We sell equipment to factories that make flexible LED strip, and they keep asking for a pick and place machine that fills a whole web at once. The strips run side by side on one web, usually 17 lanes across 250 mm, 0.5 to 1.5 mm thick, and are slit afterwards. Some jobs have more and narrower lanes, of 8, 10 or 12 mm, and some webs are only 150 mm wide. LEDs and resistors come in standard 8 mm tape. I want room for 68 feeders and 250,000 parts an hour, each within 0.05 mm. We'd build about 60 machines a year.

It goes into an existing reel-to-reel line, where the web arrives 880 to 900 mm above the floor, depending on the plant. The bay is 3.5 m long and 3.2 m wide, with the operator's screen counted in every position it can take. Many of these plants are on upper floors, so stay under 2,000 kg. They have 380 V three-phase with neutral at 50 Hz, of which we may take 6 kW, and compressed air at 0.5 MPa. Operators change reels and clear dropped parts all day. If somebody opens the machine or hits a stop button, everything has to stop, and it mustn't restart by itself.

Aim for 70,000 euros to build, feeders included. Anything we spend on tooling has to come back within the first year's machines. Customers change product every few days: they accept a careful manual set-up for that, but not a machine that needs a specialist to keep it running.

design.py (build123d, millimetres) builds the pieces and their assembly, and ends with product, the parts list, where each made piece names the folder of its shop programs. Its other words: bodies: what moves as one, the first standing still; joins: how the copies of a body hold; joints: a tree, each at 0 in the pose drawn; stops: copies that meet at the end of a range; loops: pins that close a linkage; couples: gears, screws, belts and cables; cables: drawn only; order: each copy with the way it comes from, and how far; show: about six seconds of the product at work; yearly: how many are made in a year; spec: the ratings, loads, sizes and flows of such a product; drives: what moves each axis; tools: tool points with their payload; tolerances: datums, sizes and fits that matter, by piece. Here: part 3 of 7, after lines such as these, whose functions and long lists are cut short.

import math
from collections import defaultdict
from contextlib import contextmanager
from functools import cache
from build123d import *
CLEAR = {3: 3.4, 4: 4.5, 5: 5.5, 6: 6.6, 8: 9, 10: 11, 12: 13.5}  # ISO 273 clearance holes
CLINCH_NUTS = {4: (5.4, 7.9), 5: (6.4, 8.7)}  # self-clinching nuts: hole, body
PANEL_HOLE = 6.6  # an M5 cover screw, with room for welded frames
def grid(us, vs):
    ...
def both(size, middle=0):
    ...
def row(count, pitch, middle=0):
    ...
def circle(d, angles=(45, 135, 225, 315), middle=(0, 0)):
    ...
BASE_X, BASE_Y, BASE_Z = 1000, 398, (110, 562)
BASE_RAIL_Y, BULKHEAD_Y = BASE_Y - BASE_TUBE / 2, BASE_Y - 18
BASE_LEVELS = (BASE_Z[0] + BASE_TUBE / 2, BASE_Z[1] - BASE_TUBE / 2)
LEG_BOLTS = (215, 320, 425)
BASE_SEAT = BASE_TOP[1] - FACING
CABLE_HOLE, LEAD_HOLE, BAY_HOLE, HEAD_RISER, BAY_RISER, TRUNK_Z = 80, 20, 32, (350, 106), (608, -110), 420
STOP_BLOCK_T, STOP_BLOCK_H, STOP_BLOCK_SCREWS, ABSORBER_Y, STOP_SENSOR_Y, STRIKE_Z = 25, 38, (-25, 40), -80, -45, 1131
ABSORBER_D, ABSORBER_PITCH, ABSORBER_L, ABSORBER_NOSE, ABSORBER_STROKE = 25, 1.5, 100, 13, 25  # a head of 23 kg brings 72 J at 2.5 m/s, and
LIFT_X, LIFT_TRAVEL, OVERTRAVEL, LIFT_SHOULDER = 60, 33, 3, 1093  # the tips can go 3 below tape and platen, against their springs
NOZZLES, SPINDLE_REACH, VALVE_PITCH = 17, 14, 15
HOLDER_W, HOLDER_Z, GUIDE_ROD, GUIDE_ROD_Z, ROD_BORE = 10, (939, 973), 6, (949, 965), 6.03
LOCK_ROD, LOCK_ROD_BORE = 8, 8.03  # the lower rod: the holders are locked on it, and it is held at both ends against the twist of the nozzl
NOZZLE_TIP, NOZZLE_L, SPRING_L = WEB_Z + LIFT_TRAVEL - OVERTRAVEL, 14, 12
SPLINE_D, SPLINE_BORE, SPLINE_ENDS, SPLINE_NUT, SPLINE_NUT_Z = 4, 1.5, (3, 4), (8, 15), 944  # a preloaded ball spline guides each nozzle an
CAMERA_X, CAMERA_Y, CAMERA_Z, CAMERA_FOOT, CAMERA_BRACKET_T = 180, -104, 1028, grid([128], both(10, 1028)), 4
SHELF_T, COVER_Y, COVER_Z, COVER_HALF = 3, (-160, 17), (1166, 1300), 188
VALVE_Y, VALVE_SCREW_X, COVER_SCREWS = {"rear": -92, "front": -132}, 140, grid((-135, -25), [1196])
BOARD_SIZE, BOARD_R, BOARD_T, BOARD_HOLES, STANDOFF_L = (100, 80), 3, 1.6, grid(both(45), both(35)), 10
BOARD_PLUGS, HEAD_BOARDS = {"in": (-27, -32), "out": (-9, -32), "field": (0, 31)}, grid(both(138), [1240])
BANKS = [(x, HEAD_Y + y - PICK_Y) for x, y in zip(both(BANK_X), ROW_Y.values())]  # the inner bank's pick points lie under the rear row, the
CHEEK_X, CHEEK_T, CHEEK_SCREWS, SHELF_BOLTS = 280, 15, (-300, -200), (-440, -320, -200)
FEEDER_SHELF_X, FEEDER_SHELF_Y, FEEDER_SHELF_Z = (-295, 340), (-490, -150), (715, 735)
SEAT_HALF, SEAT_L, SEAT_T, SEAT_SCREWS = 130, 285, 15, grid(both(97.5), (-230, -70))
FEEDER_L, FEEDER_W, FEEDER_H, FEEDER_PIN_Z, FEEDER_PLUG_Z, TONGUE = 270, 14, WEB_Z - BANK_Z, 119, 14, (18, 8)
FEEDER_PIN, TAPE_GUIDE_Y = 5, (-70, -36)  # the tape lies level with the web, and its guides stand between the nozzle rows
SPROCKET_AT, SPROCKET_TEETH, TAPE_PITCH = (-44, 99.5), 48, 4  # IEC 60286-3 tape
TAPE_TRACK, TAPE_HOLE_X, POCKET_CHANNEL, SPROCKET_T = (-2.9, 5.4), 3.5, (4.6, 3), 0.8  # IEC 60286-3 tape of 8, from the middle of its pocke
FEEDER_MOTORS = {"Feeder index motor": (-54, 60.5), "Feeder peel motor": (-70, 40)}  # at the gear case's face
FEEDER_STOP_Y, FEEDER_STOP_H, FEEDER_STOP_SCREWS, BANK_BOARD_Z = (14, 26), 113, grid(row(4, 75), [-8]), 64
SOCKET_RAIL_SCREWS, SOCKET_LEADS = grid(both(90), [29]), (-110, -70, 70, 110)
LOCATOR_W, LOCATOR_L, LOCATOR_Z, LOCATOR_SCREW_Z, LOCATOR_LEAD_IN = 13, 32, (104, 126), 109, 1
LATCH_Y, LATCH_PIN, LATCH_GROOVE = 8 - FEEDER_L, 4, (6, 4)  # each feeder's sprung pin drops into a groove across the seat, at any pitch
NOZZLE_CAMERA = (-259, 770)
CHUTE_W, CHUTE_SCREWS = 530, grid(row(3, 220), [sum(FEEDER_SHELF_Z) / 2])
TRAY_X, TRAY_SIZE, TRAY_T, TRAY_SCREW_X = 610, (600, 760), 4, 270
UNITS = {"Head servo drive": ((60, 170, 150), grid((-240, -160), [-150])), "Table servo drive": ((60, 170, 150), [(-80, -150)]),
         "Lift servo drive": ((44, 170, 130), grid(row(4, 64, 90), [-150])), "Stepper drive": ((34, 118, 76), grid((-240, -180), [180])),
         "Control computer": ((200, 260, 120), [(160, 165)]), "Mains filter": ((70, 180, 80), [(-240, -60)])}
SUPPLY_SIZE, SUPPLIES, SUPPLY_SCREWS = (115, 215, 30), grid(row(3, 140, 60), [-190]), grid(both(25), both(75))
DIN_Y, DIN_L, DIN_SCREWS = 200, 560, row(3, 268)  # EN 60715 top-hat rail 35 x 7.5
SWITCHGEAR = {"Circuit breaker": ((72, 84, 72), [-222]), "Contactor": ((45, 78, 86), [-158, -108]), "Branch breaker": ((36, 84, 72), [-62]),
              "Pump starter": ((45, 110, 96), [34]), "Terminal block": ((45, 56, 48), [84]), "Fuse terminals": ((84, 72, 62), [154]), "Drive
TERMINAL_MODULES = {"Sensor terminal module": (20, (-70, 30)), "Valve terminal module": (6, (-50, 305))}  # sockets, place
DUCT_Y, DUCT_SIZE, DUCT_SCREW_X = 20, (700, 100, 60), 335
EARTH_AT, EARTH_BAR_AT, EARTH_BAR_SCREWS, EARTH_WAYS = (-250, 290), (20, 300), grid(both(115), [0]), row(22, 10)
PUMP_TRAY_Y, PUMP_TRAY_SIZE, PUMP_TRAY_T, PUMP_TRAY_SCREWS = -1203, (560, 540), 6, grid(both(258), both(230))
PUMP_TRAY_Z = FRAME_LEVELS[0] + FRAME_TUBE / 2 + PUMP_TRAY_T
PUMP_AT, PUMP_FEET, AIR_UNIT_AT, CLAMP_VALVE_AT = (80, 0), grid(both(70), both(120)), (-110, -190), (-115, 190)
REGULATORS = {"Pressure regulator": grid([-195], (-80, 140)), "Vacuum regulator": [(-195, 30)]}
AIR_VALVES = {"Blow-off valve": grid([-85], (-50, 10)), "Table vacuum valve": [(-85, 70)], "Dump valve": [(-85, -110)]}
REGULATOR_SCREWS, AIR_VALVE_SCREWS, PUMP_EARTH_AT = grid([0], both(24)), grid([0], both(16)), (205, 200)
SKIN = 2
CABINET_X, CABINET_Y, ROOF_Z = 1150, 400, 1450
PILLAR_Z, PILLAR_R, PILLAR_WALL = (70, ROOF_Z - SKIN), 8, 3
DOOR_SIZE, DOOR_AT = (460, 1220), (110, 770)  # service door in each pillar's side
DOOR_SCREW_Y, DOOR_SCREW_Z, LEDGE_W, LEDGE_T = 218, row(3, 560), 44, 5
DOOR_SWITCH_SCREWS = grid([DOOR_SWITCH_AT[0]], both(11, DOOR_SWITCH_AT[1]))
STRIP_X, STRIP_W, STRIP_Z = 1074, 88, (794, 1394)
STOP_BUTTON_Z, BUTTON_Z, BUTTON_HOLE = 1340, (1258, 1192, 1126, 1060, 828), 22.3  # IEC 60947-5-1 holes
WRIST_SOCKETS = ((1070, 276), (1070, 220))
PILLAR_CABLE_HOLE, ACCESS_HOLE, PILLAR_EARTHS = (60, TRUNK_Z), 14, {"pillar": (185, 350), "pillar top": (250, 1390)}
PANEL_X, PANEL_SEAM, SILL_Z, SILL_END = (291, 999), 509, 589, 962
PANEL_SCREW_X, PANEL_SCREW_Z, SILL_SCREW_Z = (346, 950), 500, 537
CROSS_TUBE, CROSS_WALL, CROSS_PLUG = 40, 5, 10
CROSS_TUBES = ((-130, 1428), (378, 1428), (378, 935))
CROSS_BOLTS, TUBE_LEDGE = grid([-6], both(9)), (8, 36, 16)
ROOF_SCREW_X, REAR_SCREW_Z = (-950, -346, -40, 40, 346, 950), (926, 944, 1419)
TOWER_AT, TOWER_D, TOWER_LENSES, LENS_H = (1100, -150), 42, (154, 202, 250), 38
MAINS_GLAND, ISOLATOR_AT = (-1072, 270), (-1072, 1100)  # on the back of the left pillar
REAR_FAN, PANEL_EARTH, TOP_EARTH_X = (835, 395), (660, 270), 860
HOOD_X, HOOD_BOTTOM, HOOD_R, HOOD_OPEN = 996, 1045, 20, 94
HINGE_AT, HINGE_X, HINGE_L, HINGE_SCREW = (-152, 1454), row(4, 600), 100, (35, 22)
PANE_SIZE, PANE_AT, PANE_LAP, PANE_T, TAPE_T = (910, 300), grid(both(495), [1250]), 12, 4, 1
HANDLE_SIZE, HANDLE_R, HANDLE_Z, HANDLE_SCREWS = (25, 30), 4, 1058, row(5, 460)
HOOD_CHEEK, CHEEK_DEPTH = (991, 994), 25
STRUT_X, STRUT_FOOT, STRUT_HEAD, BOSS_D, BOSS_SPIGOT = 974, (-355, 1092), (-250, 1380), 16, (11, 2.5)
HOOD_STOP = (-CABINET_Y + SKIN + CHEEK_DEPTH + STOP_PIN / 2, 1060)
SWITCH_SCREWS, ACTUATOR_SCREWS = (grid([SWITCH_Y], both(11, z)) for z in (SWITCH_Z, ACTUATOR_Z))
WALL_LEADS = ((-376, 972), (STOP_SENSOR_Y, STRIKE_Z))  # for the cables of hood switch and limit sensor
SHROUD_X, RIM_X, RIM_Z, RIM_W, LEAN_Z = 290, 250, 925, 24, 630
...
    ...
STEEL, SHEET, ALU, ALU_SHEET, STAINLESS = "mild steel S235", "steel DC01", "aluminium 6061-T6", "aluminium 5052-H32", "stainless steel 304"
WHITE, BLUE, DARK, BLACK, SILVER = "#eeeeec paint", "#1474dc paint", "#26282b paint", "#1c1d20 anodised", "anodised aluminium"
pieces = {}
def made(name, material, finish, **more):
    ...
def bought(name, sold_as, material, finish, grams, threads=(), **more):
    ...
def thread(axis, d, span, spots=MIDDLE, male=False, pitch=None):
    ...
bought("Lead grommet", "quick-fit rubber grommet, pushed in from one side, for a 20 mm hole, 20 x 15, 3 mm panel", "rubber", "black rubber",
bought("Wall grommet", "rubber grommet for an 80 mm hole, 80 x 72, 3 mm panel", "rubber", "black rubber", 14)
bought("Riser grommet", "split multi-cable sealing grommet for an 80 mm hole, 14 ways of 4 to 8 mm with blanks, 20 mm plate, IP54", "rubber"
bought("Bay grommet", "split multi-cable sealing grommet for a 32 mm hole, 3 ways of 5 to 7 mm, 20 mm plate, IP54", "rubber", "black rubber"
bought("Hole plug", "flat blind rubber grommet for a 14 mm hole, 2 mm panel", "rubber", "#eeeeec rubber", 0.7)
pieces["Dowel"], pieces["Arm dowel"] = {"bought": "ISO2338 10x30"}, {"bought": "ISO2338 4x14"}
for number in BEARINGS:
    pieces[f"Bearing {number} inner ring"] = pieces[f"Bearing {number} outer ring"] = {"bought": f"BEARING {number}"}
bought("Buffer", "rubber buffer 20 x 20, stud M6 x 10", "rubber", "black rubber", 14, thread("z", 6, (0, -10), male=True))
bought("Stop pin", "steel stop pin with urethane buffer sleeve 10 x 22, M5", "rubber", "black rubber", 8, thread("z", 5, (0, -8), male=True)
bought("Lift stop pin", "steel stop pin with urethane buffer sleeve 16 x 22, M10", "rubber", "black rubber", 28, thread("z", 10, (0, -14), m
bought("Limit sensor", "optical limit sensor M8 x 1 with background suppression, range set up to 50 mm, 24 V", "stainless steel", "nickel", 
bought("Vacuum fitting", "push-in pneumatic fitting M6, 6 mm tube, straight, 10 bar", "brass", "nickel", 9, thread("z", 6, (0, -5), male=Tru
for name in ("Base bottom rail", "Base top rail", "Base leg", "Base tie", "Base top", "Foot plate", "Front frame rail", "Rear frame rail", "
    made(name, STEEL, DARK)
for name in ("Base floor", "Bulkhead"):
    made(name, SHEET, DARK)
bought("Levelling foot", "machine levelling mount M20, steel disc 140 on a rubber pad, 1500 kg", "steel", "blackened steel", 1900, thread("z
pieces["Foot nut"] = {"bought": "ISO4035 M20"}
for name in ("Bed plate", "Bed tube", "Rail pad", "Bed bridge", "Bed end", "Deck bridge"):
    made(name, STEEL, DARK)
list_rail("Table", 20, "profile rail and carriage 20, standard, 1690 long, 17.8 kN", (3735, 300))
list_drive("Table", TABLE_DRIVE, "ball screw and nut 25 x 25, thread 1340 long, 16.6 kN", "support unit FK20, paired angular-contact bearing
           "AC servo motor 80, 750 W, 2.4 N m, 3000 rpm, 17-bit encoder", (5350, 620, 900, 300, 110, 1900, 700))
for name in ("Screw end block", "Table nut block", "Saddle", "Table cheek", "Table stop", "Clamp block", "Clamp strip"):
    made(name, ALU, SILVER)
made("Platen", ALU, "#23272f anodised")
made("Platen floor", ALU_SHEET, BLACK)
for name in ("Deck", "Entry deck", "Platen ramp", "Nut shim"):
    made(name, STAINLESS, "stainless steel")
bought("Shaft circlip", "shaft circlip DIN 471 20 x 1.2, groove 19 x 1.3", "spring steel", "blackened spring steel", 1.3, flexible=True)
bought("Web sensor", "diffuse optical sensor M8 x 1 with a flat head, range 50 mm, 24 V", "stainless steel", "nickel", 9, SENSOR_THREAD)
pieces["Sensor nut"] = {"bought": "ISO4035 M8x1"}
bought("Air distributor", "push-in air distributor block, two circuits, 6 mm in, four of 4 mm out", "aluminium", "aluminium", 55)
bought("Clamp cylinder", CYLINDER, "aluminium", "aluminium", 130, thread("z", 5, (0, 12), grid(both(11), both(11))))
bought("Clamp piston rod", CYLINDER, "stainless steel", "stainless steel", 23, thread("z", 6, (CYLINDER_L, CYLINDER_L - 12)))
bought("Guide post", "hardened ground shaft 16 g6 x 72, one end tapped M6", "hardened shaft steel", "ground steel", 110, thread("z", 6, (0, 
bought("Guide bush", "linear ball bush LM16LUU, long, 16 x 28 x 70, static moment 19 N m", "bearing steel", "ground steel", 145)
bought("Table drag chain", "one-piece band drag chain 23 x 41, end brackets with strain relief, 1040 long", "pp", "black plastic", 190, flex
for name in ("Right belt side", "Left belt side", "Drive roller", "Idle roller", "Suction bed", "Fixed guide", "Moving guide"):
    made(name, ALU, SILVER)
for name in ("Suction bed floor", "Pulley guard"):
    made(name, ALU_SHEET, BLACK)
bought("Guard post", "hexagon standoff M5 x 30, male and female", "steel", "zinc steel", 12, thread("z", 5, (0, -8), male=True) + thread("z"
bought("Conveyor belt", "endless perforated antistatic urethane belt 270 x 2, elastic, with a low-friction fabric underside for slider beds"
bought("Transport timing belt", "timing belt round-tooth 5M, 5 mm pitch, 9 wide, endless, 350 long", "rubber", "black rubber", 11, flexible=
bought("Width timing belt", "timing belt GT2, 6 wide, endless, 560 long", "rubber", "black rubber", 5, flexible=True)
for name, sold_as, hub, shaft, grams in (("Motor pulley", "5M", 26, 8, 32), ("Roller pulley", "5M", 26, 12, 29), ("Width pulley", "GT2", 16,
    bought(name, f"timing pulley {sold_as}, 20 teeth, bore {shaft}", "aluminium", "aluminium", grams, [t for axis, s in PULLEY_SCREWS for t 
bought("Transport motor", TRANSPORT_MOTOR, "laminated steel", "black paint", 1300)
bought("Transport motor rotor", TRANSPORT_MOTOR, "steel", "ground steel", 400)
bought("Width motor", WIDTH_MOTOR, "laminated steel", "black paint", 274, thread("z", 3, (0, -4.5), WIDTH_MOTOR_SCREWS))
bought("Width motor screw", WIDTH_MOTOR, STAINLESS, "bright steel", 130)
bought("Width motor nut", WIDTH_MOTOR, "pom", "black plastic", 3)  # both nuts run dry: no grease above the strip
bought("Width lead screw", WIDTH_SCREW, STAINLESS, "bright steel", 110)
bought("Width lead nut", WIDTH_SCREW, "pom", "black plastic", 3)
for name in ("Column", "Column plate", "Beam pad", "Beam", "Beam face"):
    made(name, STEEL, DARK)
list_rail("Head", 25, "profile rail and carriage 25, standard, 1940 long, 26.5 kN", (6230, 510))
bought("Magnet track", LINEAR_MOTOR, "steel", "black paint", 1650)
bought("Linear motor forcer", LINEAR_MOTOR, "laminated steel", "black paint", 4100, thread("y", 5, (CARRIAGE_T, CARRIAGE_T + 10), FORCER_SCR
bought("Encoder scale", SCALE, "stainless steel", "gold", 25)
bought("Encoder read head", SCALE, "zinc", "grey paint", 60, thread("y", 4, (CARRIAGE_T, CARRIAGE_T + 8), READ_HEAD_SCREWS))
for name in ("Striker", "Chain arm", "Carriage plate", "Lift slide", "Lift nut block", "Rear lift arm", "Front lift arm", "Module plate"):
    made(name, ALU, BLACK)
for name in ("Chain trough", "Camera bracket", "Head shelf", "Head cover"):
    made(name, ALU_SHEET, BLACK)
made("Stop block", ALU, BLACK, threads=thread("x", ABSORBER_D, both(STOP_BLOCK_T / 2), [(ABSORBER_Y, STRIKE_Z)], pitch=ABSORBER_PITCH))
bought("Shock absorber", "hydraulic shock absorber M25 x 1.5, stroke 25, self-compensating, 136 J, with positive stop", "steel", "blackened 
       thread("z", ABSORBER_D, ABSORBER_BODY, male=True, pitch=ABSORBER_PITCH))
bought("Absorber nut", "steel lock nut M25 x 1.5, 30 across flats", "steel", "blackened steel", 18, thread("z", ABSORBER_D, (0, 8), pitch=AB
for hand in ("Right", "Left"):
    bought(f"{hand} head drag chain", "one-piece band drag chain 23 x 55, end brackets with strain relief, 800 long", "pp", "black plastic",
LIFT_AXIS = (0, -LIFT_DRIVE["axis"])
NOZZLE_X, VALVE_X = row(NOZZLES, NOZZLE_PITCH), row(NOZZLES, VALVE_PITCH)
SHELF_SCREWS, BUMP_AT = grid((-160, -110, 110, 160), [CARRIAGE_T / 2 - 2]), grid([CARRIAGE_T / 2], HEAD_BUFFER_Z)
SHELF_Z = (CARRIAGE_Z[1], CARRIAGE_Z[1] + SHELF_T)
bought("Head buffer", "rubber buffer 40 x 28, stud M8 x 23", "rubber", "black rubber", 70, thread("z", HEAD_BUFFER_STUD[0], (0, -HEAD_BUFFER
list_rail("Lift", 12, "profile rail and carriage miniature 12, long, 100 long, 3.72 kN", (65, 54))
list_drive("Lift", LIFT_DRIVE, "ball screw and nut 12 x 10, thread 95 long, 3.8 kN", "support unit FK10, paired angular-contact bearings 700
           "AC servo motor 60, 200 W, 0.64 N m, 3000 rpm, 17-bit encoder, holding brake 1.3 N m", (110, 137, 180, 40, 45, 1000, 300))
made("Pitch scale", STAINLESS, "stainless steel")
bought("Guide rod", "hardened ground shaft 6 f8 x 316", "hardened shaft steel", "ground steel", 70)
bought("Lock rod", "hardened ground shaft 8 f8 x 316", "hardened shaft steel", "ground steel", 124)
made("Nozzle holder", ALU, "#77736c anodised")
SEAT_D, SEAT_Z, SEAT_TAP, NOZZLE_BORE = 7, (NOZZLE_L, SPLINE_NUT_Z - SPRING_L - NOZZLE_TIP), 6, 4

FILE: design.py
SPLINE_Z = (SEAT_Z[1], HOLDER_Z[1] - NOZZLE_TIP)  # between its threaded ends
made("Nozzle seat", "stainless steel 303", "stainless steel")
made("Spindle spring", STAINLESS, "stainless steel")
NOZZLE = "SMT suction nozzle 2.4 for LED 3528 and 5050, push fit with O-ring"
bought("Nozzle", NOZZLE, "stainless steel", "blackened steel", 2)
bought("Nozzle O-ring", NOZZLE, "rubber NBR", "black rubber", 0.02)
SPLINE = "miniature ball spline 4, hollow hardened shaft 49 long with M3 ends, nut 8 x 15, light preload"
bought("Spline shaft", SPLINE, "bearing steel", "ground steel", 4, [t for z, s in zip(SPLINE_Z, (-1, 1)) for t in thread("z", SPLINE_ENDS[0], (z, z + s * SPLINE_ENDS[1]), male=True)])
bought("Spline nut", SPLINE, "bearing steel", "ground steel", 4)
bought("Spindle barb", "barb fitting, inside thread M3 with locking sealant, for 4 mm tube", "brass", "nickel", 2, thread("z", SPLINE_ENDS[0], (0, 5.5)))
NOZZLE_RING, NOZZLE_CORD, NOZZLE_RING_Z = 3.6, 1, 11.5
SPRING_WIRE, SPRING_D, SPRING_FREE = 0.4, 5.6, 17


@cache
def make_nozzle_holder():  # about the spindle's axis, standing on z = 0
    height, seat, *rods = [z - HOLDER_Z[0] for z in (HOLDER_Z[1], SPLINE_NUT_Z + SPLINE_NUT[1], *GUIDE_ROD_Z)]
    with BuildPart() as p:
        slab(both(HOLDER_W / 2), (-8, SPINDLE_REACH + 8), (0, height))
        bore("z", SPLINE_D + 0.5, (0, height))
        bore("z", SPLINE_NUT[0], (0, seat))  # reamed
        drill_point("-z", SPLINE_NUT[0], seat)
        for d, z in zip((LOCK_ROD_BORE, ROD_BORE), rods):
            bore("x", d, both(HOLDER_W / 2), [(SPINDLE_REACH, z)])  # reamed
        bore("z", 4, (0, rods[0]), [(0, SPINDLE_REACH)])
        bore("y", 3, (-8, 0), [(0, seat - SPLINE_NUT[1] / 2)])
    return p.part


def ball_tracks(span, mode):
    for s in (-1, 1):
        slab((s * (SPLINE_D / 2 - 0.4), s * (SPLINE_D / 2 + 0.2)), both(0.5), span, mode)


@cache
def make_spline_shaft():  # z = 0 is the nozzle's tip
    with BuildPart() as p:
        ends = (SPLINE_Z[0] - SPLINE_ENDS[1], SPLINE_Z[1] + SPLINE_ENDS[1])
        rod("z", SPLINE_D, SPLINE_Z)
        ball_tracks(SPLINE_Z, CUT)
        rod("z", SPLINE_ENDS[0], ends)
        bore("z", SPLINE_BORE, ends)
    return p.part


@cache
def make_spline_nut():
    with BuildPart() as p:
        d, length = SPLINE_NUT
        rod("z", d - 0.01, (0, length))
        chamfer(p.edges().filter_by(GeomType.CIRCLE), 0.3)
        bore("z", SPLINE_D, (0, length))
        ball_tracks((0, length), Mode.ADD)
        slab(both(d), (-d, 0.5 - d / 2), both(2, length / 2), CUT)  # key seat, for the set screw
    return p.part


@cache
def make_nozzle_seat():  # screwed onto the shaft with sealant; it carries the spring above and the nozzle below
    with BuildPart() as p:
        (low, top), nose, r = SEAT_Z, NOZZLE_BORE / 2, SEAT_D / 2
        turned([(0, low - 6), (nose - 0.3, low - 6), (nose, low - 5.7), (nose, low), (r, low), (r, top), (0, top)])
        bore("z", SPLINE_BORE, (0, top))
        bore("z", SPLINE_ENDS[0], (top - SEAT_TAP, top))
    return p.part


@cache
def make_spindle_spring():
    with BuildPart() as p:
        rod("z", SPRING_D, (0, SPRING_L))
        bore("z", SPRING_D - 2 * SPRING_WIRE, (0, SPRING_L))
    return p.part


@cache
def make_nozzle():
    with BuildPart() as p:
        turned([(0.7, 0), (1.2, 0), (1.2, 3), (3.5, 6), (3.5, NOZZLE_L), (0.7, NOZZLE_L)])
        bore("z", NOZZLE_BORE + 0.04, (7, NOZZLE_L))
        bore("z", NOZZLE_RING + 2 * NOZZLE_CORD, both(0.65 * NOZZLE_CORD, NOZZLE_RING_Z))
    return p.part


@cache
def make_nozzle_o_ring():
    with BuildPart() as p, Locations((0, 0, NOZZLE_RING_Z)):
        Torus((NOZZLE_RING + NOZZLE_CORD) / 2, NOZZLE_CORD / 2)
    return p.part


@cache
def make_spindle_barb():
    with BuildPart() as p:
        hexagon(7, (0, 7))
        rod("z", 3, (7, 13))
        bore("z", SPLINE_ENDS[0], (0, 5.5))
        bore("z", 2, (0, 13))
    return p.part


CAMERA = "GigE machine vision camera 29 x 29, C-mount lens and LED ring light, 24 V 5 W"
CAMERA_SIDE, CAMERA_SCREWS = 14.5, grid([0], both(10))
bought("Camera", CAMERA, "aluminium", "black paint", 150, thread("x", 4, (-CAMERA_SIDE, 7 - CAMERA_SIDE), CAMERA_SCREWS))
bought("Camera light", CAMERA, "pc", "white plastic", 35)


@cache
def make_camera():  # looks down
    with BuildPart() as p:
        pad("z", (2 * CAMERA_SIDE, 2 * CAMERA_SIDE), 2, both(21))
        turned([(0, -21), (12.7, -21), (12.7, -27), (14.5, -27), (14.5, -62), (11, -62), (11, -58), (0, -58)])
        rod("z", 10, (21, 29))
        bore("x", 4, (-CAMERA_SIDE, 7 - CAMERA_SIDE), CAMERA_SCREWS)
    return p.part


@cache
def make_camera_light():
    with BuildPart() as p:
        turned([(11, -62), (19, -62), (19, -96), (17, -96)])
    return p.part


@cache
def make_camera_bracket():
    x = CAMERA_X - CAMERA_SIDE
    with BuildPart() as p:
        fold("z", [(x, CAMERA_Y - 14), (x, 0), (CAMERA_FOOT[0][0] - 10, 0)], CAMERA_BRACKET_T, both(20))
        bore("y", CLEAR[5], (-CAMERA_BRACKET_T, 0), [(u, z - CAMERA_Z) for u, z in CAMERA_FOOT])
        bore("x", CLEAR[4], (x - CAMERA_BRACKET_T, x), [(CAMERA_Y, z) for _, z in CAMERA_SCREWS])
    return p.part


SHELF_BACK, SHELF_SIDE, HEAD_CABLE_WINDOW, HEAD_CABLE_Z = COVER_Y[1] + 1, COVER_HALF - SKIN, (160, 66), 1254
VALVE_SCREWS, CAMERA_LEADS = grid(both(VALVE_SCREW_X), VALVE_Y.values()), grid(both(162), [CAMERA_Y])
HEAD_EARTH = (0, 1200)


@cache
def make_head_shelf():
    low, front, ear = SHELF_Z[0], COVER_Y[0] + SKIN + 2, SHELF_Z[0] + 30
    with BuildPart() as p:
        fold("x", [(front, low), (SHELF_BACK, low), (SHELF_BACK, COVER_Z[1] - 5)], SHELF_T, both(SHELF_SIDE - 3))
        for s in (-1, 1):  # the side bends, and their reliefs
            slab((s * (SHELF_SIDE - 2 * SHELF_T), s * SHELF_SIDE), (front, -10), (low, ear), CUT)
            window("z", (20, 4), 2, SHELF_Z, [(s * SHELF_SIDE, -8)])
        fold("y", [(-SHELF_SIDE, ear), (-SHELF_SIDE, low), (SHELF_SIDE, low), (SHELF_SIDE, ear)], SHELF_T, (front, -10))
        window("z", (66, 74), 3, SHELF_Z, grid(both(LIFT_X), [LIFT_AXIS[1] + 4]))
        window("z", (NOZZLES * VALVE_PITCH + 4, 12), 6, SHELF_Z, grid([0], VALVE_Y.values()))
        bore("z", CLEAR[4], SHELF_Z, SHELF_SCREWS)
        bore("z", CLINCH_NUTS[4][0], SHELF_Z, VALVE_SCREWS)
        bore("x", CLINCH_NUTS[4][0], both(SHELF_SIDE), COVER_SCREWS)
        bore("y", 3, (SHELF_BACK - SHELF_T, SHELF_BACK), [(x + v, z + u) for x, z in HEAD_BOARDS for u, v in BOARD_HOLES])
        window("y", HEAD_CABLE_WINDOW, 10, (SHELF_BACK - SHELF_T, SHELF_BACK), [(0, HEAD_CABLE_Z)])
        bore("z", LEAD_HOLE, SHELF_Z, CAMERA_LEADS)  # plain
        bore("y", CLINCH_NUTS[5][0], (SHELF_BACK - SHELF_T, SHELF_BACK), [HEAD_EARTH])
    return p.part


bought("Edge trim", "rubber edge trim for 3 mm sheet, 435 long", "rubber", "black rubber", 9)


@cache
def make_edge_trim():
    w, h = HEAD_CABLE_WINDOW
    with BuildPart() as p:
        pad("y", (w, h), 10, (-SHELF_T, 0))
        for span in ((-SHELF_T - 2, -SHELF_T), (0, 2)):
            pad("y", (w + 2, h + 2), 11, span)
        window("y", (w - 5, h - 5), 7.5, (-SHELF_T - 2, 2))
    return p.part


@cache
def make_head_cover():
    (front, back), (low, top), half = COVER_Y, COVER_Z, COVER_HALF
    with BuildPart() as p:
        fold("y", [(half, low), (half, top), (-half, top), (-half, low)], SKIN, (front + 2 * SKIN, back))
        fold("x", [(back, top), (front, top), (front, low)], SKIN, both(half - 2 * SKIN))
        bore("x", CLEAR[4], both(half), COVER_SCREWS)
    return p.part


VALVES = "valve island, 17 vacuum and blow-off solenoid valves 3/2 with filters, 24 V 1 W each"
bought("Valve manifold", VALVES, "aluminium", "aluminium", 280)
bought("Valve coils", VALVES, "pbt", "black plastic", 260)


@cache
def make_valve_manifold():
    with BuildPart() as p:
        slab(both(132), both(15), (0, 20))
        pad("z", (2 * VALVE_SCREW_X + 12, 30), 3, (0, 4))
        rod("z", 7, (-8, 0), grid(VALVE_X, [0]))
        bore("z", CLEAR[4], (0, 4), grid(both(VALVE_SCREW_X), [0]))
    return p.part


@cache
def make_valve_coils():
    with BuildPart() as p:
        with Locations(*[(x, 0, 36) for x in VALVE_X]):
            Box(10, 26, 32)
        slab(both(130), both(8), (52, 62))  # wiring duct
    return p.part


made("Output board", "FR4", "green plastic")
made("Input board", "FR4", "green plastic")
bought("Standoff", "hexagon standoff M3 x 10, male and female", "brass", "brass", 2, thread("z", 3, (0, -6), male=True) + thread("z", 3, (STANDOFF_L, STANDOFF_L - 6)))


@cache
def make_output_board():
    with BuildPart() as p:
        pad("z", BOARD_SIZE, BOARD_R, (0, BOARD_T))
        bore("z", 3.2, (0, BOARD_T), BOARD_HOLES)
    return p.part


def make_input_board():
    return make_output_board()


def standoff(d, flats, length, stud, tapped):
    with BuildPart() as p:
        hexagon(flats, (0, length))
        rod("z", d, (-stud, 0))
        bore("z", d, (length - tapped, length))
    return p.part


@cache
def make_standoff():
    return standoff(3, 5.5, STANDOFF_L, 6, 6)


# ---------------------------------------------------------------- Feeder bays
for name in ("Feeder cheek", "Feeder shelf", "Feeder seat", "Feeder stop", "Feeder locator"):
    made(name, ALU, SILVER)
made("Camera post", ALU, BLACK)
made("Tape chute", SHEET, DARK)
CAMERA_POST_SCREWS = grid(both(10, NOZZLE_CAMERA[0]), [sum(FEEDER_SHELF_Z) / 2])


@cache
def make_feeder_cheek():
    low, top, (front, back) = BASE_SEAT, FEEDER_SHELF_Z[0], FEEDER_SHELF_Y
    with BuildPart() as p:
        prism("x", [(-368, low), (back, low), (back, top), (front + 20, top), (front + 20, top - 30), (-368, top - 50, 20)], both(CHEEK_T / 2))
        bore("z", 8, (low, low + 22), grid([0], CHEEK_SCREWS))
        bore("z", 6, (top - 16, top), grid([0], SHELF_BOLTS))
    return p.part


@cache
def make_feeder_shelf():  # turned over for the left bay
    (x0, x1), (y0, y1), span = FEEDER_SHELF_X, FEEDER_SHELF_Y, both((FEEDER_SHELF_Z[1] - FEEDER_SHELF_Z[0]) / 2)
    with BuildPart() as p:
        pad("z", (x1 - x0, y1 - y0), 8, span, [((x0 + x1) / 2, (y0 + y1) / 2)])
        window("z", (250, 24), 8, span, [(x, y - 24) for x, y in BANKS])  # spent tape falls through
        bore("z", CLEAR[6], span, grid(both(CHEEK_X), SHELF_BOLTS))
        bore("z", 7.5, span, [(x + u, y + v) for x, y in BANKS for u, v in SEAT_SCREWS])  # room to set each seat by camera
        bore("x", 5, (x0, x0 + 15), [(y, 0) for y, _ in CAMERA_POST_SCREWS])
        bore("y", 5, (y1 - 12, y1), [(x, 0) for x, _ in CHUTE_SCREWS])
    return p.part


@cache
def make_camera_post():
    with BuildPart() as p:
        pad("x", (40, 80), 3, both(3), [(NOZZLE_CAMERA[0], 752)])
        bore("x", CLEAR[5], both(3), CAMERA_POST_SCREWS)
        bore("x", CLEAR[4], both(3), [(NOZZLE_CAMERA[0], NOZZLE_CAMERA[1] + z) for _, z in CAMERA_SCREWS])
    return p.part


@cache
def make_feeder_seat():
    with BuildPart() as p:
        slab(both(SEAT_HALF), (-SEAT_L, FEEDER_STOP_Y[0]), (-SEAT_T, 0))
        window("z", (250, 12), 6, (-SEAT_T, 0), [(0, -24)])
        bore("z", 6, (-SEAT_T, 0), SEAT_SCREWS)
        edge = LATCH_Y - LATCH_PIN / 2 - 0.05
        slab(both(SEAT_HALF), (edge, edge + LATCH_GROOVE[0]), (-LATCH_GROOVE[1], 0), CUT)
        bore("y", 5, (0, FEEDER_STOP_Y[0]), FEEDER_STOP_SCREWS)
    return p.part


@cache
def make_feeder_stop():
    span = FEEDER_STOP_Y
    with BuildPart() as p:
        prism("y", [(-SEAT_HALF, 0.5 - SEAT_T), (SEAT_HALF, 0.5 - SEAT_T), (SEAT_HALF, FEEDER_STOP_H, 3), (-SEAT_HALF, FEEDER_STOP_H, 3)], span)
        bore("y", 13.5, span, grid(SOCKET_LEADS, [FEEDER_PLUG_Z]))
        bore("y", CLEAR[5], span, FEEDER_STOP_SCREWS)
        bore("y", 4, span, SOCKET_RAIL_SCREWS)
        bore("y", 3, span, [(u, BANK_BOARD_Z + v) for u, v in BOARD_HOLES])
    return p.part


@cache
def make_feeder_locator():  # rides on the stop's top edge, is locked at the nozzle's pitch, and takes the feeder's pin
    with BuildPart() as p:
        slab(both(LOCATOR_W / 2), (0, LOCATOR_L), LOCATOR_Z)
        slab(both(LOCATOR_W / 2), (FEEDER_STOP_Y[0], FEEDER_STOP_Y[1] + 0.2), (LOCATOR_Z[0], FEEDER_STOP_H), CUT)
        bore("y", FEEDER_PIN, (0, LOCATOR_L), [(0, FEEDER_PIN_Z)])  # reamed
        lead_in("-y", FEEDER_PIN, 0, [(0, FEEDER_PIN_Z)], LOCATOR_LEAD_IN)
        bore("y", 4, (FEEDER_STOP_Y[1], LOCATOR_L), [(0, LOCATOR_SCREW_Z)])
    return p.part


bought("Feeder latch", "index plunger M6, sprung pin 4 x 3.5, pull knob 12", "steel", "black plastic", 7, thread("z", 6, (0, -TONGUE[1] + 0.5), male=True))


@cache
def make_feeder_latch():
    with BuildPart() as p:
        r, tip = LATCH_PIN / 2, -TONGUE[1] - 3
        turned([(0, tip), (r - 0.5, tip), (r, tip + 1), (r, tip + 3.5), (3, tip + 3.5), (3, 8), (4, 8), (4, 13), (6, 15), (6, 18), (0, 19)])
        hexagon(8, (0, 6))
    return p.part


@cache
def make_tape_chute():  # turns the spent tapes forward, out over the sill to a bin on the floor
    with BuildPart() as p:
        back = FEEDER_SHELF_Y[1]
        fold("x", [(back, FEEDER_SHELF_Z[1] - 2), (back, 700), (-250, 612), (-CABINET_Y, SILL_Z + 2 * SKIN)], SKIN, both(CHUTE_W / 2))
        bore("y", CLEAR[5], (back, back + SKIN), CHUTE_SCREWS)
    return p.part


FEEDER = "electric tape feeder 8 mm, index and peel gear motors with worm gearbox and optical encoder, 24 V 5 W"
bought("Feeder", FEEDER, "aluminium", "#9aa1a8 paint", 680, thread("z", 6, (TONGUE[1], 0), [(0, LATCH_Y)]))
bought("Feeder sprocket", FEEDER, "stainless steel", "stainless steel", 21)
for name in FEEDER_MOTORS:
    bought(name, FEEDER, "steel", "nickel", 18)
bought("Feeder socket rail", "socket rail with 17 sliding feeder sockets, 24 V", "pbt", "black plastic", 110)
SPROCKET_R = SPROCKET_TEETH * TAPE_PITCH / 2 / math.pi


@cache
def make_feeder():
    half, h, tail = FEEDER_W / 2, FEEDER_H, TONGUE[0] - FEEDER_L
    with BuildPart() as p:
        prism("x", [(0, 0), (0, h, 6), (-92, h), (-104, h - 22), (-104, 92), (-122, 92), (-122, 68), (-108, 68), (-108, 50), (-150, 24), (tail, 20), (tail, TONGUE[1]),
                    (-FEEDER_L, TONGUE[1]), (-FEEDER_L, 0)], both(half))  # the step holds the peel rollers
        rod("y", FEEDER_PIN - 0.03, (0, 25), [(0, FEEDER_PIN_Z)])
        with Locations(*facing("+y", 26.5, [(0, FEEDER_PIN_Z)])):
            Cone((FEEDER_PIN - 0.03) / 2, 1, 3)
        rod("y", 8, (0, 10), [(0, FEEDER_PLUG_Z)])
        for xs in zip(TAPE_TRACK, both(half)):
            slab(xs, TAPE_GUIDE_Y, (h, h + 2))
        slab(both(POCKET_CHANNEL[0] / 2), (-104, 0), (h - POCKET_CHANNEL[1], h), CUT)
        rod("x", 2 * SPROCKET_R + 4, both(SPROCKET_T / 2 + 0.1, TAPE_HOLE_X), [SPROCKET_AT], CUT)
        bore("x", 6.1, both(half), [SPROCKET_AT])
        bore("z", 6, (0, TONGUE[1]), [(0, LATCH_Y)])
        for y, z in FEEDER_MOTORS.values():
            slab((-5, half), (y - 30, y + 18), both(6, z), CUT)
    return p.part


@cache
def make_feeder_index_motor():
    with BuildPart() as p:
        rod("y", 12, (-30, -10))
        slab(both(5), (-30, 0), both(6), KEEP)
        slab(both(5), (-10, 0), both(6))  # gear case
        rod("y", 9, (0, 18))  # worm
    return p.part


def make_feeder_peel_motor():
    return make_feeder_index_motor()

@cache
def make_feeder_sprocket():
    pin = ((2 * SPROCKET_R - 0.6, -1.3), (2 * SPROCKET_R + 2.6, 0), (2 * SPROCKET_R - 0.6, 1.3))  # diameter, angle
    with BuildPart() as p:
        prism("x", [circle(d, [360 * k / SPROCKET_TEETH + a])[0] for k in range(SPROCKET_TEETH) for d, a in pin], both(SPROCKET_T / 2, TAPE_HOLE_X))
        rod("x", 6, both(FEEDER_W / 2 - 0.5))
    return p.part


@cache
def make_feeder_socket_rail():
    back = FEEDER_STOP_Y[0]
    with BuildPart() as p:
        slab(both(129), (0.5, back), both(8, FEEDER_PLUG_Z))
        slab(both(98), (back - 3, back), (FEEDER_PLUG_Z, 35))
        window("y", (254, 8.6), 4.3, (0, 11), [(0, FEEDER_PLUG_Z)])
        bore("y", CLEAR[4], (back - 3, back), SOCKET_RAIL_SCREWS)
    return p.part


# ---------------------------------------------------------------- Electrics and air
for name in ("Drive tray", "Power tray", "Pump tray"):
    made(name, STEEL, "zinc steel")
TRAY_SCREWS = grid(both(TRAY_SCREW_X), both(BASE_RAIL_Y))
TRAY_BOARDS = {"Input board": (-50, 115), "Output board": (-50, 220)}


def unit_ears(name, spots=None):
    (_, depth, _), where = UNITS[name]
    return [(x, y + v) for x, y in spots or where for v in both(depth / 2 + 8)]


def module_sockets(ways):
    return grid(row(ways // 2, 14), (-16, 0))


def module_ears(ways, at=(0, 0)):
    return grid(both(module_sockets(ways)[-1][0] + 20, at[0]), [at[1]])


def tray(size, holes, t=TRAY_T):
    pad("z", size, 8, (-t, 0))
    bore("z", PANEL_HOLE, (-t, 0), holes)


def make_drive_tray():
    with BuildPart() as p:
        tray(TRAY_SIZE, TRAY_SCREWS)
        bore("z", 4, (-TRAY_T, 0), [spot for name in UNITS if name != "Mains filter" for spot in unit_ears(name)] + [(DUCT_SCREW_X - TRAY_X, DUCT_Y)])
        bore("z", 3, (-TRAY_T, 0), [(x + u, y + v) for x, y in TRAY_BOARDS.values() for u, v in BOARD_HOLES])
        bore("z", 4, (-TRAY_T, 0), [spot for ways, at in TERMINAL_MODULES.values() for spot in module_ears(ways, at)])
    return p.part


def make_power_tray():
    with BuildPart() as p:
        tray(TRAY_SIZE, TRAY_SCREWS)
        bore("z", 4, (-TRAY_T, 0), unit_ears("Mains filter") + grid(DIN_SCREWS, [DIN_Y]) + [(TRAY_X - DUCT_SCREW_X, DUCT_Y)])
        bore("z", 4, (-TRAY_T, 0), [(EARTH_BAR_AT[0] + u, EARTH_BAR_AT[1]) for u, _ in EARTH_BAR_SCREWS])
        bore("z", CLEAR[4], (-TRAY_T, 0), [(x + u, y + v) for x, y in SUPPLIES for u, v in SUPPLY_SCREWS])
    return p.part


AIR_UNIT_SCREWS, CLAMP_VALVE_SCREWS = grid(both(40), [0]), grid(both(8), [-9])


def make_pump_tray():
    with BuildPart() as p:
        tray(PUMP_TRAY_SIZE, PUMP_TRAY_SCREWS, PUMP_TRAY_T)
        for d, spots, holes in ((6, [PUMP_AT], PUMP_FEET), (5, [AIR_UNIT_AT], AIR_UNIT_SCREWS), (3, [CLAMP_VALVE_AT], CLAMP_VALVE_SCREWS),
                                (5, sum(REGULATORS.values(), []), REGULATOR_SCREWS), (4, sum(AIR_VALVES.values(), []), AIR_VALVE_SCREWS)):
            bore("z", d, (-PUMP_TRAY_T, 0), [(x + u, y + v) for x, y in spots for u, v in holes])
    return p.part


bought("Head servo drive", "servo drive 400 V, 6 A, peak 18 A, braking resistor, quick-stop input, dynamic brake, safe torque off", "aluminium", "#d8dadc plastic", 1600)
bought("Table servo drive", "servo drive 400 V 750 W, 2.6 A, peak 8 A, quick-stop input, dynamic brake, safe torque off", "aluminium", "#d8dadc plastic", 1500)
bought("Lift servo drive", "servo drive 230 V 200 W, 1.6 A, peak 5 A, brake output, quick-stop input, safe torque off", "aluminium", "#d8dadc plastic", 800)
bought("Stepper drive", "closed-loop stepper drive 24 V, 4 A", "aluminium", "black paint", 280)
bought("Control computer", "industrial PC with motion card and five camera ports, 24 V 90 W", "aluminium", "dark grey paint", 4500)
bought("Mains filter", "three-phase and neutral mains filter 400 V, 16 A", "steel", "zinc steel", 1400)


def cased_unit(name):
    w, depth, h = UNITS[name][0]
    with BuildPart() as p:
        pad("z", (w, depth + 30), 3, (0, 3))
        slab(both(w / 2), both(depth / 2), (3, h))
        with Locations(*[(w / 2, 0, z) for z in range(15, h - 10, 14)]):  # cooling fins
            Box(16, depth, 7, mode=CUT)
        with Locations(*[(-4, y, h + 5) for y in row(3, depth / 3)]):  # supply, signal and output plugs
            Box(14, depth / 4, 10)
        bore("z", CLEAR[4], (0, 3), unit_ears(name, MIDDLE))
    return p.part


@cache
def make_head_servo_drive():
    return cased_unit("Head servo drive")


def make_table_servo_drive():
    return cased_unit("Table servo drive")


@cache
def make_lift_servo_drive():
    return cased_unit("Lift servo drive")


@cache
def make_stepper_drive():
    return cased_unit("Stepper drive")


def make_control_computer():
    return cased_unit("Control computer")


def make_mains_filter():
    return cased_unit("Mains filter")


bought("Power supply", "switch-mode power supply, 230 V to 24 V, 350 W, fan cooled, covered terminals", "aluminium", "aluminium", 760, thread("z", 4, (0, 5), SUPPLY_SCREWS))
bought("DIN rail", "top-hat rail 35 x 7.5, 560 long", "steel", "zinc steel", 185)
bought("Wiring duct", "open wiring duct 100 x 60, 700 long", "pvc", "grey plastic", 400)
bought("Earth terminal", "ring terminal M5, 4 mm2", "copper", "tin", 2)
bought("Earth stud", "earthing weld stud M5 x 12 with contact flange 14", STEEL, "copper", 4, thread("z", 5, (2, 12), male=True))
pieces["Earth nut"] = {"bought": "ISO7040 M5"}
bought("Earth bar", "earth bar, 22 ways", "brass", "brass", 230)
bought("Circuit breaker", "circuit breaker 3-pole and neutral C16, 400 V, with rail clip", "pa6", "white plastic", 450)
bought("Branch breaker", "circuit breaker 1-pole and neutral C10, 230 V, with rail clip", "pa6", "white plastic", 220)
bought("Contactor", "contactor 4-pole 18 A with mirror contact, coil 24 V, with rail clip", "pa6", "grey plastic", 480)
bought("Safety relay", "safety relay, two channels, monitored reset and feedback loop, instant and 0.3 s delayed contacts, 24 V, with rail clip", "pa6", "yellow plastic", 320)
bought("Pump starter", "motor starter with short-circuit and overload protection 1.6 to 2.5 A, 400 V, coil 24 V, with rail clip", "pa6", "grey plastic", 560)
bought("Terminal block", "terminal block, 8 ways for phases and neutral, 4 mm2, two with fuses T6.3 A, with rail clip", "pa6", "grey plastic", 90)
bought("Fuse terminals", "fuse terminal block 24 V, 16 ways in two groups, fuses 2 to 8 A, with rail clip", "pa6", "grey plastic", 200)
bought("Drive fuse terminals", "fuse terminal block 24 V, 12 ways, fuses 1 to 8 A, with rail clip", "pa6", "orange plastic", 145)
bought("Sensor terminal module", "interface module 24 V, 26-way ribbon header to 20 keyed three-pole plug-in terminals", "pa6", "green plastic", 160)
bought("Valve terminal module", "interface module 24 V, 20-way ribbon header to 6 keyed four-pole plug-in terminals", "pa6", "green plastic", 70)


@cache
def make_power_supply():
    w, length, h = SUPPLY_SIZE
    with BuildPart() as p:
        slab(both(w / 2), both(length / 2), (0, h))
        slab(both(w / 2), (length / 2 - 17, length / 2), (18, h), CUT)  # terminals
        bore("z", 60, (h - 2, h), [(0, -50)])  # fan
        bore("z", 4, (0, 5), SUPPLY_SCREWS)
    return p.part


def make_din_rail():
    with BuildPart() as p:
        fold("x", [(-17.5, 6.5), (-13.5, 6.5), (-13.5, 0), (13.5, 0), (13.5, 6.5), (17.5, 6.5)], 1, both(DIN_L / 2), 0.8)
        bore("z", CLEAR[4], (0, 1), grid(DIN_SCREWS, [0]))
    return p.part


def make_wiring_duct():
    length, w, h = DUCT_SIZE
    with BuildPart() as p:
        fold("x", [(-w / 2, h), (-w / 2, 0), (w / 2, 0), (w / 2, h)], 2, both(length / 2))
        bore("z", CLEAR[5], (0, 2), grid(both(DUCT_SCREW_X), [0]))
    return p.part


@cache
def make_earth_stud():
    with BuildPart() as p:
        rod("z", 14, (0, 2))
        rod("z", 5, (2, 12))
    return p.part


@cache
def make_earth_nut():
    with BuildPart() as p:
        hexagon(8, (0, 4.7))
        rod("z", 7.2, (0, 6.2))
        bore("z", 5, (0, 6.2))
    return p.part


def make_earth_bar():
    with BuildPart() as p:
        slab(both(EARTH_BAR_SCREWS[1][0] + 7), both(6), (0, 10))
        bore("z", CLEAR[4], (0, 10), EARTH_BAR_SCREWS)
        bore("z", 4.2, (5, 10), grid(EARTH_WAYS, [0]))
    return p.part


@cache
def make_earth_terminal():
    with BuildPart() as p:
        rod("z", 10, (0, 1))
        slab(both(2.5), (0, 10), (0, 1))
        slab(both(2.5), (9, 20), (0, 5))
        bore("z", 5.3, (0, 1))
    return p.part


def rail_unit(name):
    w, depth, h = SWITCHGEAR[name][0]
    half = [(0, 7.5), (17.6, 7.5), (17.6, 6.4), (17, 6.4), (17, 3), (depth / 2, 3), (depth / 2, 0.7 * h), (22, 0.7 * h), (22, h)]
    with BuildPart() as p:
        prism("x", half[1:] + [(-y, z) for y, z in half[:0:-1]], both(w / 2))
    return p.part


def make_circuit_breaker():
    return rail_unit("Circuit breaker")


@cache
def make_contactor():
    return rail_unit("Contactor")


def make_safety_relay():
    return rail_unit("Safety relay")


def make_terminal_block():
    return rail_unit("Terminal block")


def make_pump_starter():
    return rail_unit("Pump starter")


def make_fuse_terminals():
    return rail_unit("Fuse terminals")


@cache
def make_drive_fuse_terminals():
    return rail_unit("Drive fuse terminals")


@cache
def make_branch_breaker():
    return rail_unit("Branch breaker")


def terminal_module(name):
    ways = TERMINAL_MODULES[name][0]
    half = module_ears(ways)[1][0]
    with BuildPart() as p:
        pad("z", (2 * half + 12, 54), 3, (0, 3))
        slab(both(half - 8), both(27), (3, 16))
        pad("z", (12, 10), 1, (16, 30), module_sockets(ways))
        pad("z", (40, 9), 1, (16, 26), [(0, 18)])  # ribbon header
        bore("z", CLEAR[4], (0, 3), module_ears(ways))
    return p.part


@cache
def make_sensor_terminal_module():
    return terminal_module("Sensor terminal module")


@cache
def make_valve_terminal_module():
    return terminal_module("Valve terminal module")


bought("Vacuum pump", "oil-free rotary vane vacuum pump 25 m3/h, 400 V 750 W", "cast iron", "grey paint", 26000)
bought("Pump mount", "rubber buffer mount 25 x 20 M6, stud and tapped hole", "rubber", "black rubber", 28, thread("z", 6, (0, -10), male=True) + thread("z", 6, (20, 13)))
bought("Air service unit", "filter regulator G1/4 with gauge and pressure switch, on a foot", "aluminium", "light grey paint", 750)
bought("Clamp valve", "pneumatic solenoid valve 5/2, G1/8, 24 V DC", "aluminium", "aluminium", 120)
bought("Pressure regulator", "pressure regulator G1/8 with gauge, 0.01 to 0.5 MPa, on a foot", "aluminium", "light grey paint", 190)
bought("Vacuum regulator", "vacuum regulator G1/8 with gauge, 1 to 100 kPa, on a foot", "aluminium", "light grey paint", 190)
bought("Blow-off valve", "direct-acting pneumatic solenoid valve 3/2, G1/8, 24 V 4 W, closed at rest", "aluminium", "black paint", 140)
bought("Table vacuum valve", "direct-acting vacuum solenoid valve 3/2, G1/4, 24 V 4 W, vented at rest", "aluminium", "black paint", 140)
bought("Dump valve", "direct-acting pneumatic solenoid valve 3/2, G1/4, 24 V 4 W, shuts the supply and vents at rest", "aluminium", "black paint", 140)


def make_vacuum_pump():
    with BuildPart() as p:
        pad("z", (170, 280), 8, (0, 6))
        slab(both(40), both(130), (6, 60))
        rod("y", 150, (-210, 20), [(0, 125)])  # motor
        pad("y", (120, 170), 25, (20, 200), [(0, 125)])
        slab(both(40), (-140, -60), (190, 225))  # terminal box
        pad("z", (70, 30), 4, (210, 235), [(0, 150)])  # filter head with four suction ports
        bore("z", CLEAR[6], (0, 6), PUMP_FEET)
    return p.part


@cache
def make_pump_mount():
    with BuildPart() as p:
        turned([(0, -10), (3, -10), (3, 0), (12.5, 0), (12.5, 20), (3, 20), (3, 13), (0, 13)])
    return p.part


AIR_PORT_Z = AIR_INLET[1] - PUMP_TRAY_Z


def make_air_service_unit():
    with BuildPart() as p:
        pad("z", (100, 50), 4, (0, 3))
        slab((22, 25), both(20), (3, AIR_PORT_Z))
        pad("z", (50, 50), 4, both(20, AIR_PORT_Z))
        rod("z", 38, (20, AIR_PORT_Z + 65))  # bowl and knob
        rod("x", 38, (-45, -25), [(0, AIR_PORT_Z)])  # gauge and switch
        bore("z", CLEAR[5], (0, 3), AIR_UNIT_SCREWS)
    return p.part


def make_clamp_valve():
    with BuildPart() as p:
        slab((-35, 42), both(13.5), (0, 18))
        slab((42, 76), (-13, 38), (0, 18))  # coil and plug
        bore("z", CLEAR[3], (0, 18), CLAMP_VALVE_SCREWS)
    return p.part


@cache
def make_pressure_regulator():
    with BuildPart() as p:
        pad("z", (36, 60), 4, (0, 3))
        pad("z", (36, 36), 4, (3, 55))
        rod("z", 28, (55, 85))  # knob
        rod("x", 28, (-33, -18), [(0, 35)])  # gauge
        bore("z", CLEAR[5], (0, 3), REGULATOR_SCREWS)
    return p.part


def make_vacuum_regulator():
    return make_pressure_regulator()


@cache
def make_blow_off_valve():
    with BuildPart() as p:
        pad("z", (20, 42), 3, (0, 3))
        slab(both(20), both(11), (0, 26))
        pad("z", (30, 22), 5, (26, 60))  # coil and plug
        bore("z", CLEAR[4], (0, 3), AIR_VALVE_SCREWS)
    return p.part


def make_table_vacuum_valve():
    return make_blow_off_valve()


@cache
def make_dump_valve():
    return make_blow_off_valve()


# ---------------------------------------------------------------- Main cabinet
for name in ("Right pillar shell", "Left pillar shell", "Pillar wall", "Right pillar cap", "Left pillar cap", "Hatch", "Side door", "Front panel", "Sill",
             "Roof", "Upper rear panel", "Lower rear panel", "Hood", "Hood cheek", "Right front side", "Left front side", "Nose", "Chin",
             "Inlet recess", "Right rear side", "Left rear side", "Tail", "Rear cover", "Monitor back"):
    made(name, SHEET, WHITE)
for name in ("Door ledge", "Pillar brace", "Hinge tube", "Rear tube", "Tube plug", "Tube ledge", "Hood bar", "Hood strut boss", "Wall strut boss"):
    made(name, STEEL, WHITE)
WALL_X = (BASE_X, BASE_X + PILLAR_WALL)
OUTER_SKIN, FRONT_SKIN, TOP_SKIN = (CABINET_X - SKIN, CABINET_X), (-CABINET_Y, SKIN - CABINET_Y), (ROOF_Z - SKIN, ROOF_Z)
HINGE_HOLES = [x + s * HINGE_SCREW[0] for x in HINGE_X for s in (-1, 1)]
BRACKET_SCREWS = grid(both(17, PIVOT_AT[1]), both(18, sum(BRACKET_Z) / 2))
TOWER_SCREWS = circle(40, (90, 210, 330))
PILLAR_BOLTS, TUBE_BOLTS = grid(both(BASE_RAIL_Y), LEG_BOLTS), [(y + u, z + v) for y, z in CROSS_TUBES for u, v in CROSS_BOLTS]
ISOLATOR_SCREWS = grid(both(24, ISOLATOR_AT[0]), both(24, ISOLATOR_AT[1]))


def fan_screws(at):
    return grid(both(FAN_SCREW, at[0]), both(FAN_SCREW, at[1]))


def fan_grille(axis, span, at):
    with BuildSketch() as slots, Locations(at):
        for r in GRILLE_RINGS[::-1]:
            Circle(r + 5)
            Circle(r - 5, mode=CUT)
        for angle in (45, 135):
            Rectangle(FAN_SIZE + 10, 6, rotation=angle, mode=CUT)
    sweep_sketch(slots.sketch, axis, span, CUT)
    bore(axis, CLEAR[4], span, fan_screws(at))


def pillar_shell():
    with BuildPart() as p:
        fold("z", [(BASE_X, -CABINET_Y), (CABINET_X, -CABINET_Y), (CABINET_X, CABINET_Y), (BASE_X, CABINET_Y)], SKIN, PILLAR_Z, PILLAR_R)
        window("x", DOOR_SIZE, 12, OUTER_SKIN, [DOOR_AT])
        bore("x", ACCESS_HOLE, OUTER_SKIN, PILLAR_BOLTS + TUBE_BOLTS)  # the straight way in for screw and driver
        bore("y", BUTTON_HOLE, FRONT_SKIN, grid([STRIP_X], (STOP_BUTTON_Z, *BUTTON_Z)))
    return p.part


@cache
def make_right_pillar_shell():
    with BuildPart() as p:
        add(pillar_shell())
        bore("y", 12.3, FRONT_SKIN, WRIST_SOCKETS)
        bore("x", CLEAR[6], OUTER_SKIN, BRACKET_SCREWS)
        bore("x", 32, OUTER_SKIN, [HOSE_HOLE])
    return p.part


@cache
def make_left_pillar_shell():
    with BuildPart() as p:
        back = (CABINET_Y - SKIN, CABINET_Y)
        add(other_hand(pillar_shell()))
        bore("y", 25.2, back, [MAINS_GLAND])
        bore("y", 13, back, [ISOLATOR_AT])
        bore("y", CLEAR[4], back, ISOLATOR_SCREWS)
    return p.part


@cache
def make_pillar_wall():
    span = both(PILLAR_WALL / 2)
    with BuildPart() as p:
        slab(span, both(CABINET_Y - SKIN), (BASE_Z[0] + 2, PILLAR_Z[1]))
        bore("x", 9.5, span, PILLAR_BOLTS)
        bore("x", CLEAR[6], span, TUBE_BOLTS)
        bore("x", ABSORBER_D + 7, span, [(ABSORBER_Y, STRIKE_Z)])
        bore("x", CABLE_HOLE, span, [PILLAR_CABLE_HOLE])
        bore("x", CLINCH_NUTS[5][0], span, [HOOD_STOP, CONDUIT_CLIP])
        bore("x", 11, span, BRACKET_SCREWS)  # the key's way to the monitor bracket's screws
        bore("x", BOSS_SPIGOT[0] + 0.3, span, [STRUT_FOOT])
        bore("x", CLINCH_NUTS[4][0], span, SWITCH_SCREWS)
        bore("x", LEAD_HOLE, span, WALL_LEADS)  # plain
    return p.part


def make_pillar_brace():  # leads the monitor's weight from the skin to the wall
    low, top = both(BRACE_SIZE[1] / 2, sum(BRACKET_Z) / 2)
    with BuildPart() as p:
        fold("y", [(WALL_X[1], low), (OUTER_SKIN[0], low), (OUTER_SKIN[0], top), (WALL_X[1], top)], BRACE_T, both(BRACE_SIZE[0] / 2, PIVOT_AT[1]))
        bore("x", 7.5, (OUTER_SKIN[0] - BRACE_T, OUTER_SKIN[0]), BRACKET_SCREWS)
    return p.part


def pillar_cap():
    with BuildPart() as p:
        prism("z", [(BASE_X, -CABINET_Y), (CABINET_X, -CABINET_Y, PILLAR_R + SKIN), (CABINET_X, CABINET_Y, PILLAR_R + SKIN), (BASE_X, CABINET_Y)], TOP_SKIN)
    return p.part


@cache
def make_right_pillar_cap():
    with BuildPart() as p:
        add(pillar_cap())
        bore("z", 14, TOP_SKIN, [TOWER_AT])
        bore("z", CLINCH_NUTS[4][0], TOP_SKIN, [(TOWER_AT[0] + u, TOWER_AT[1] + v) for u, v in TOWER_SCREWS])
    return p.part


@cache
def make_left_pillar_cap():
    return other_hand(pillar_cap())


@cache
def make_door_ledge():
    with BuildPart() as p:
        pad("x", (LEDGE_W, DOOR_SIZE[1] + 20), 3, both(LEDGE_T / 2))
        bore("x", 5, both(LEDGE_T / 2), grid([0], DOOR_SCREW_Z))
        bore("x", 4, both(LEDGE_T / 2), [(y - DOOR_AT[0] - DOOR_SCREW_Y, z - DOOR_AT[1]) for y, z in DOOR_SWITCH_SCREWS])  # in all four, so that they are alike
    return p.part


@cache
def make_side_door():
    with BuildPart() as p:
        pad("x", (DOOR_SIZE[0] - 2, DOOR_SIZE[1] - 2), 11, both(SKIN / 2))
        bore("x", PANEL_HOLE, both(SKIN / 2), grid(both(DOOR_SCREW_Y), DOOR_SCREW_Z))
    return p.part


made("Control strip", ALU_SHEET, BLACK)


@cache
def make_control_strip():
    with BuildPart() as p:
        pad("y", (STRIP_W, STRIP_Z[1] - STRIP_Z[0]), 10, (-SKIN, 0), [(0, sum(STRIP_Z) / 2)])
        bore("y", BUTTON_HOLE, (-SKIN, 0), grid([0], (STOP_BUTTON_Z, *BUTTON_Z)))
    return p.part


@cache
def make_front_panel():
    x0, x1 = PANEL_X
    with BuildPart() as p:
        prism("y", [(x0, BASE_Z[0]), (x1, BASE_Z[0]), (x1, SILL_Z - 4), (SILL_END + 1, SILL_Z - 4), (SILL_END + 1, PANEL_SEAM), (x0, PANEL_SEAM)], both(SKIN / 2))
        bore("y", PANEL_HOLE, both(SKIN / 2), grid(PANEL_SCREW_X, (BASE_LEVELS[0], PANEL_SCREW_Z)))
    return p.part


@cache
def make_sill():
    half, middle = (SILL_END - PANEL_X[0]) / 2, (SILL_END + PANEL_X[0]) / 2
    with BuildPart() as p:
        fold("x", [(24, SILL_Z), (0, SILL_Z), (0, PANEL_SEAM + 2)], SKIN, both(half))
        bore("y", PANEL_HOLE, (0, SKIN), [(s * (x - middle), SILL_SCREW_Z) for x in PANEL_SCREW_X for s in (-1, 1)])
    return p.part


@cache
def make_hinge_tube():
    with BuildPart() as p:
        tube("x", (CROSS_TUBE, CROSS_TUBE), CROSS_WALL, both(BASE_X - CROSS_PLUG))
        bore("z", 5, (0, CROSS_TUBE / 2), grid(HINGE_HOLES, [0]))
    return p.part


@cache
def make_rear_tube():
    with BuildPart() as p:
        tube("x", (CROSS_TUBE, CROSS_TUBE), CROSS_WALL, both(BASE_X - CROSS_PLUG))
        bore("y", 5, (0, CROSS_TUBE / 2), grid(ROOF_SCREW_X, both(9)))
        bore("z", 5, (0, CROSS_TUBE / 2), grid(HINGE_X, [0]))
    return p.part


@cache
def make_tube_plug():
    with BuildPart() as p:
        pad("x", (CROSS_TUBE - 2, CROSS_TUBE - 2), 4, both(CROSS_PLUG / 2))
        bore("x", 6, both(CROSS_PLUG / 2), CROSS_BOLTS)
    return p.part


@cache
def make_tube_ledge():  # a cross tube rests on it while its screws are started
    with BuildPart() as p:
        pad("x", TUBE_LEDGE[1:], 2, both(TUBE_LEDGE[0] / 2))
    return p.part


@cache
def make_roof():
    with BuildPart() as p:
        fold("x", [(CABINET_Y, ROOF_Z - 20), (CABINET_Y, ROOF_Z), (HINGE_AT[0] + 2, ROOF_Z)], SKIN, both(PANEL_X[1]))
        bore("z", PANEL_HOLE, TOP_SKIN, grid(HINGE_HOLES, [CROSS_TUBES[0][0]]) + grid(HINGE_X, [CROSS_TUBES[1][0]]))
    return p.part


@cache
def make_upper_rear_panel():
    with BuildPart() as p:
        slab((2, PANEL_X[1]), both(SKIN / 2), (CROSS_TUBES[2][1] + 0.5, ROOF_Z - 21))
        bore("y", PANEL_HOLE, both(SKIN / 2), grid(ROOF_SCREW_X[3:], REAR_SCREW_Z[1:]))
    return p.part


LOWER_REAR_SCREWS = grid(PANEL_SCREW_X, (BASE_LEVELS[0], SILL_SCREW_Z, REAR_SCREW_Z[0]))


@cache
def make_lower_rear_panel():
    top = CROSS_TUBES[2][1] - 0.5
    with BuildPart() as p:
        prism("y", [(PANEL_X[0], BASE_Z[0]), (PANEL_X[1], BASE_Z[0]), (PANEL_X[1], top), (RIM_X, top), (PANEL_X[0], LEAN_Z)], both(SKIN / 2))
        bore("y", PANEL_HOLE, both(SKIN / 2), LOWER_REAR_SCREWS)
        window("y", VENT_SIZE, 5, both(SKIN / 2), grid(row(3, VENT_PITCH, 480), VENT_ROWS))
        fan_grille("y", both(SKIN / 2), REAR_FAN)
    return p.part


# ---------------------------------------------------------------- Hood
@cache
def make_hood():
    with BuildPart() as p:
        fold("x", [(HINGE_AT[0] - 2, ROOF_Z), (-CABINET_Y, ROOF_Z), (-CABINET_Y, HOOD_BOTTOM)], SKIN, both(HOOD_X), HOOD_R)
        window("y", PANE_SIZE, 15, FRONT_SKIN, PANE_AT)
        bore("y", PANEL_HOLE, FRONT_SKIN, grid(HANDLE_SCREWS, [HANDLE_Z]))
        bore("z", PANEL_HOLE, TOP_SKIN, grid(HINGE_HOLES, [HINGE_AT[0] - HINGE_SCREW[1]]))
    return p.part


@cache
def make_hood_bar():
    with BuildPart() as p:
        slab(both(HOOD_CHEEK[0] - 15), both(15), (-6, 0))
        bore("z", 5, (-6, 0), grid(HINGE_HOLES, [0]))
    return p.part


@cache
def make_hood_cheek():
    front, top, back = FRONT_SKIN[1], TOP_SKIN[0], HINGE_AT[0] - 8
    with BuildPart() as p:
        prism("x", [(front, HOOD_BOTTOM), (front + CHEEK_DEPTH, HOOD_BOTTOM, 3), (front + CHEEK_DEPTH, STRUT_HEAD[1] - 22, 40), (STRUT_HEAD[0] + 20, STRUT_HEAD[1] - 22, 20),
                    (back, top - 15, 5), (back, top), (front, top, HOOD_R + 1)], both(1.5))
        bore("x", BOSS_SPIGOT[0] + 0.3, both(1.5), [STRUT_HEAD])
        bore("x", 3, both(1.5), ACTUATOR_SCREWS)
    return p.part


def strut_boss(length):
    with BuildPart() as p:
        rod("z", BOSS_D, (0, length))
        rod("z", BOSS_SPIGOT[0], (-BOSS_SPIGOT[1], 0))
        bore("z", 6, (-BOSS_SPIGOT[1], length))
    return p.part


@cache
def make_hood_strut_boss():
    return strut_boss(HOOD_CHEEK[0] - STRUT_X - 6)


@cache
def make_wall_strut_boss():
    return strut_boss(BASE_X - STRUT_X - 6)
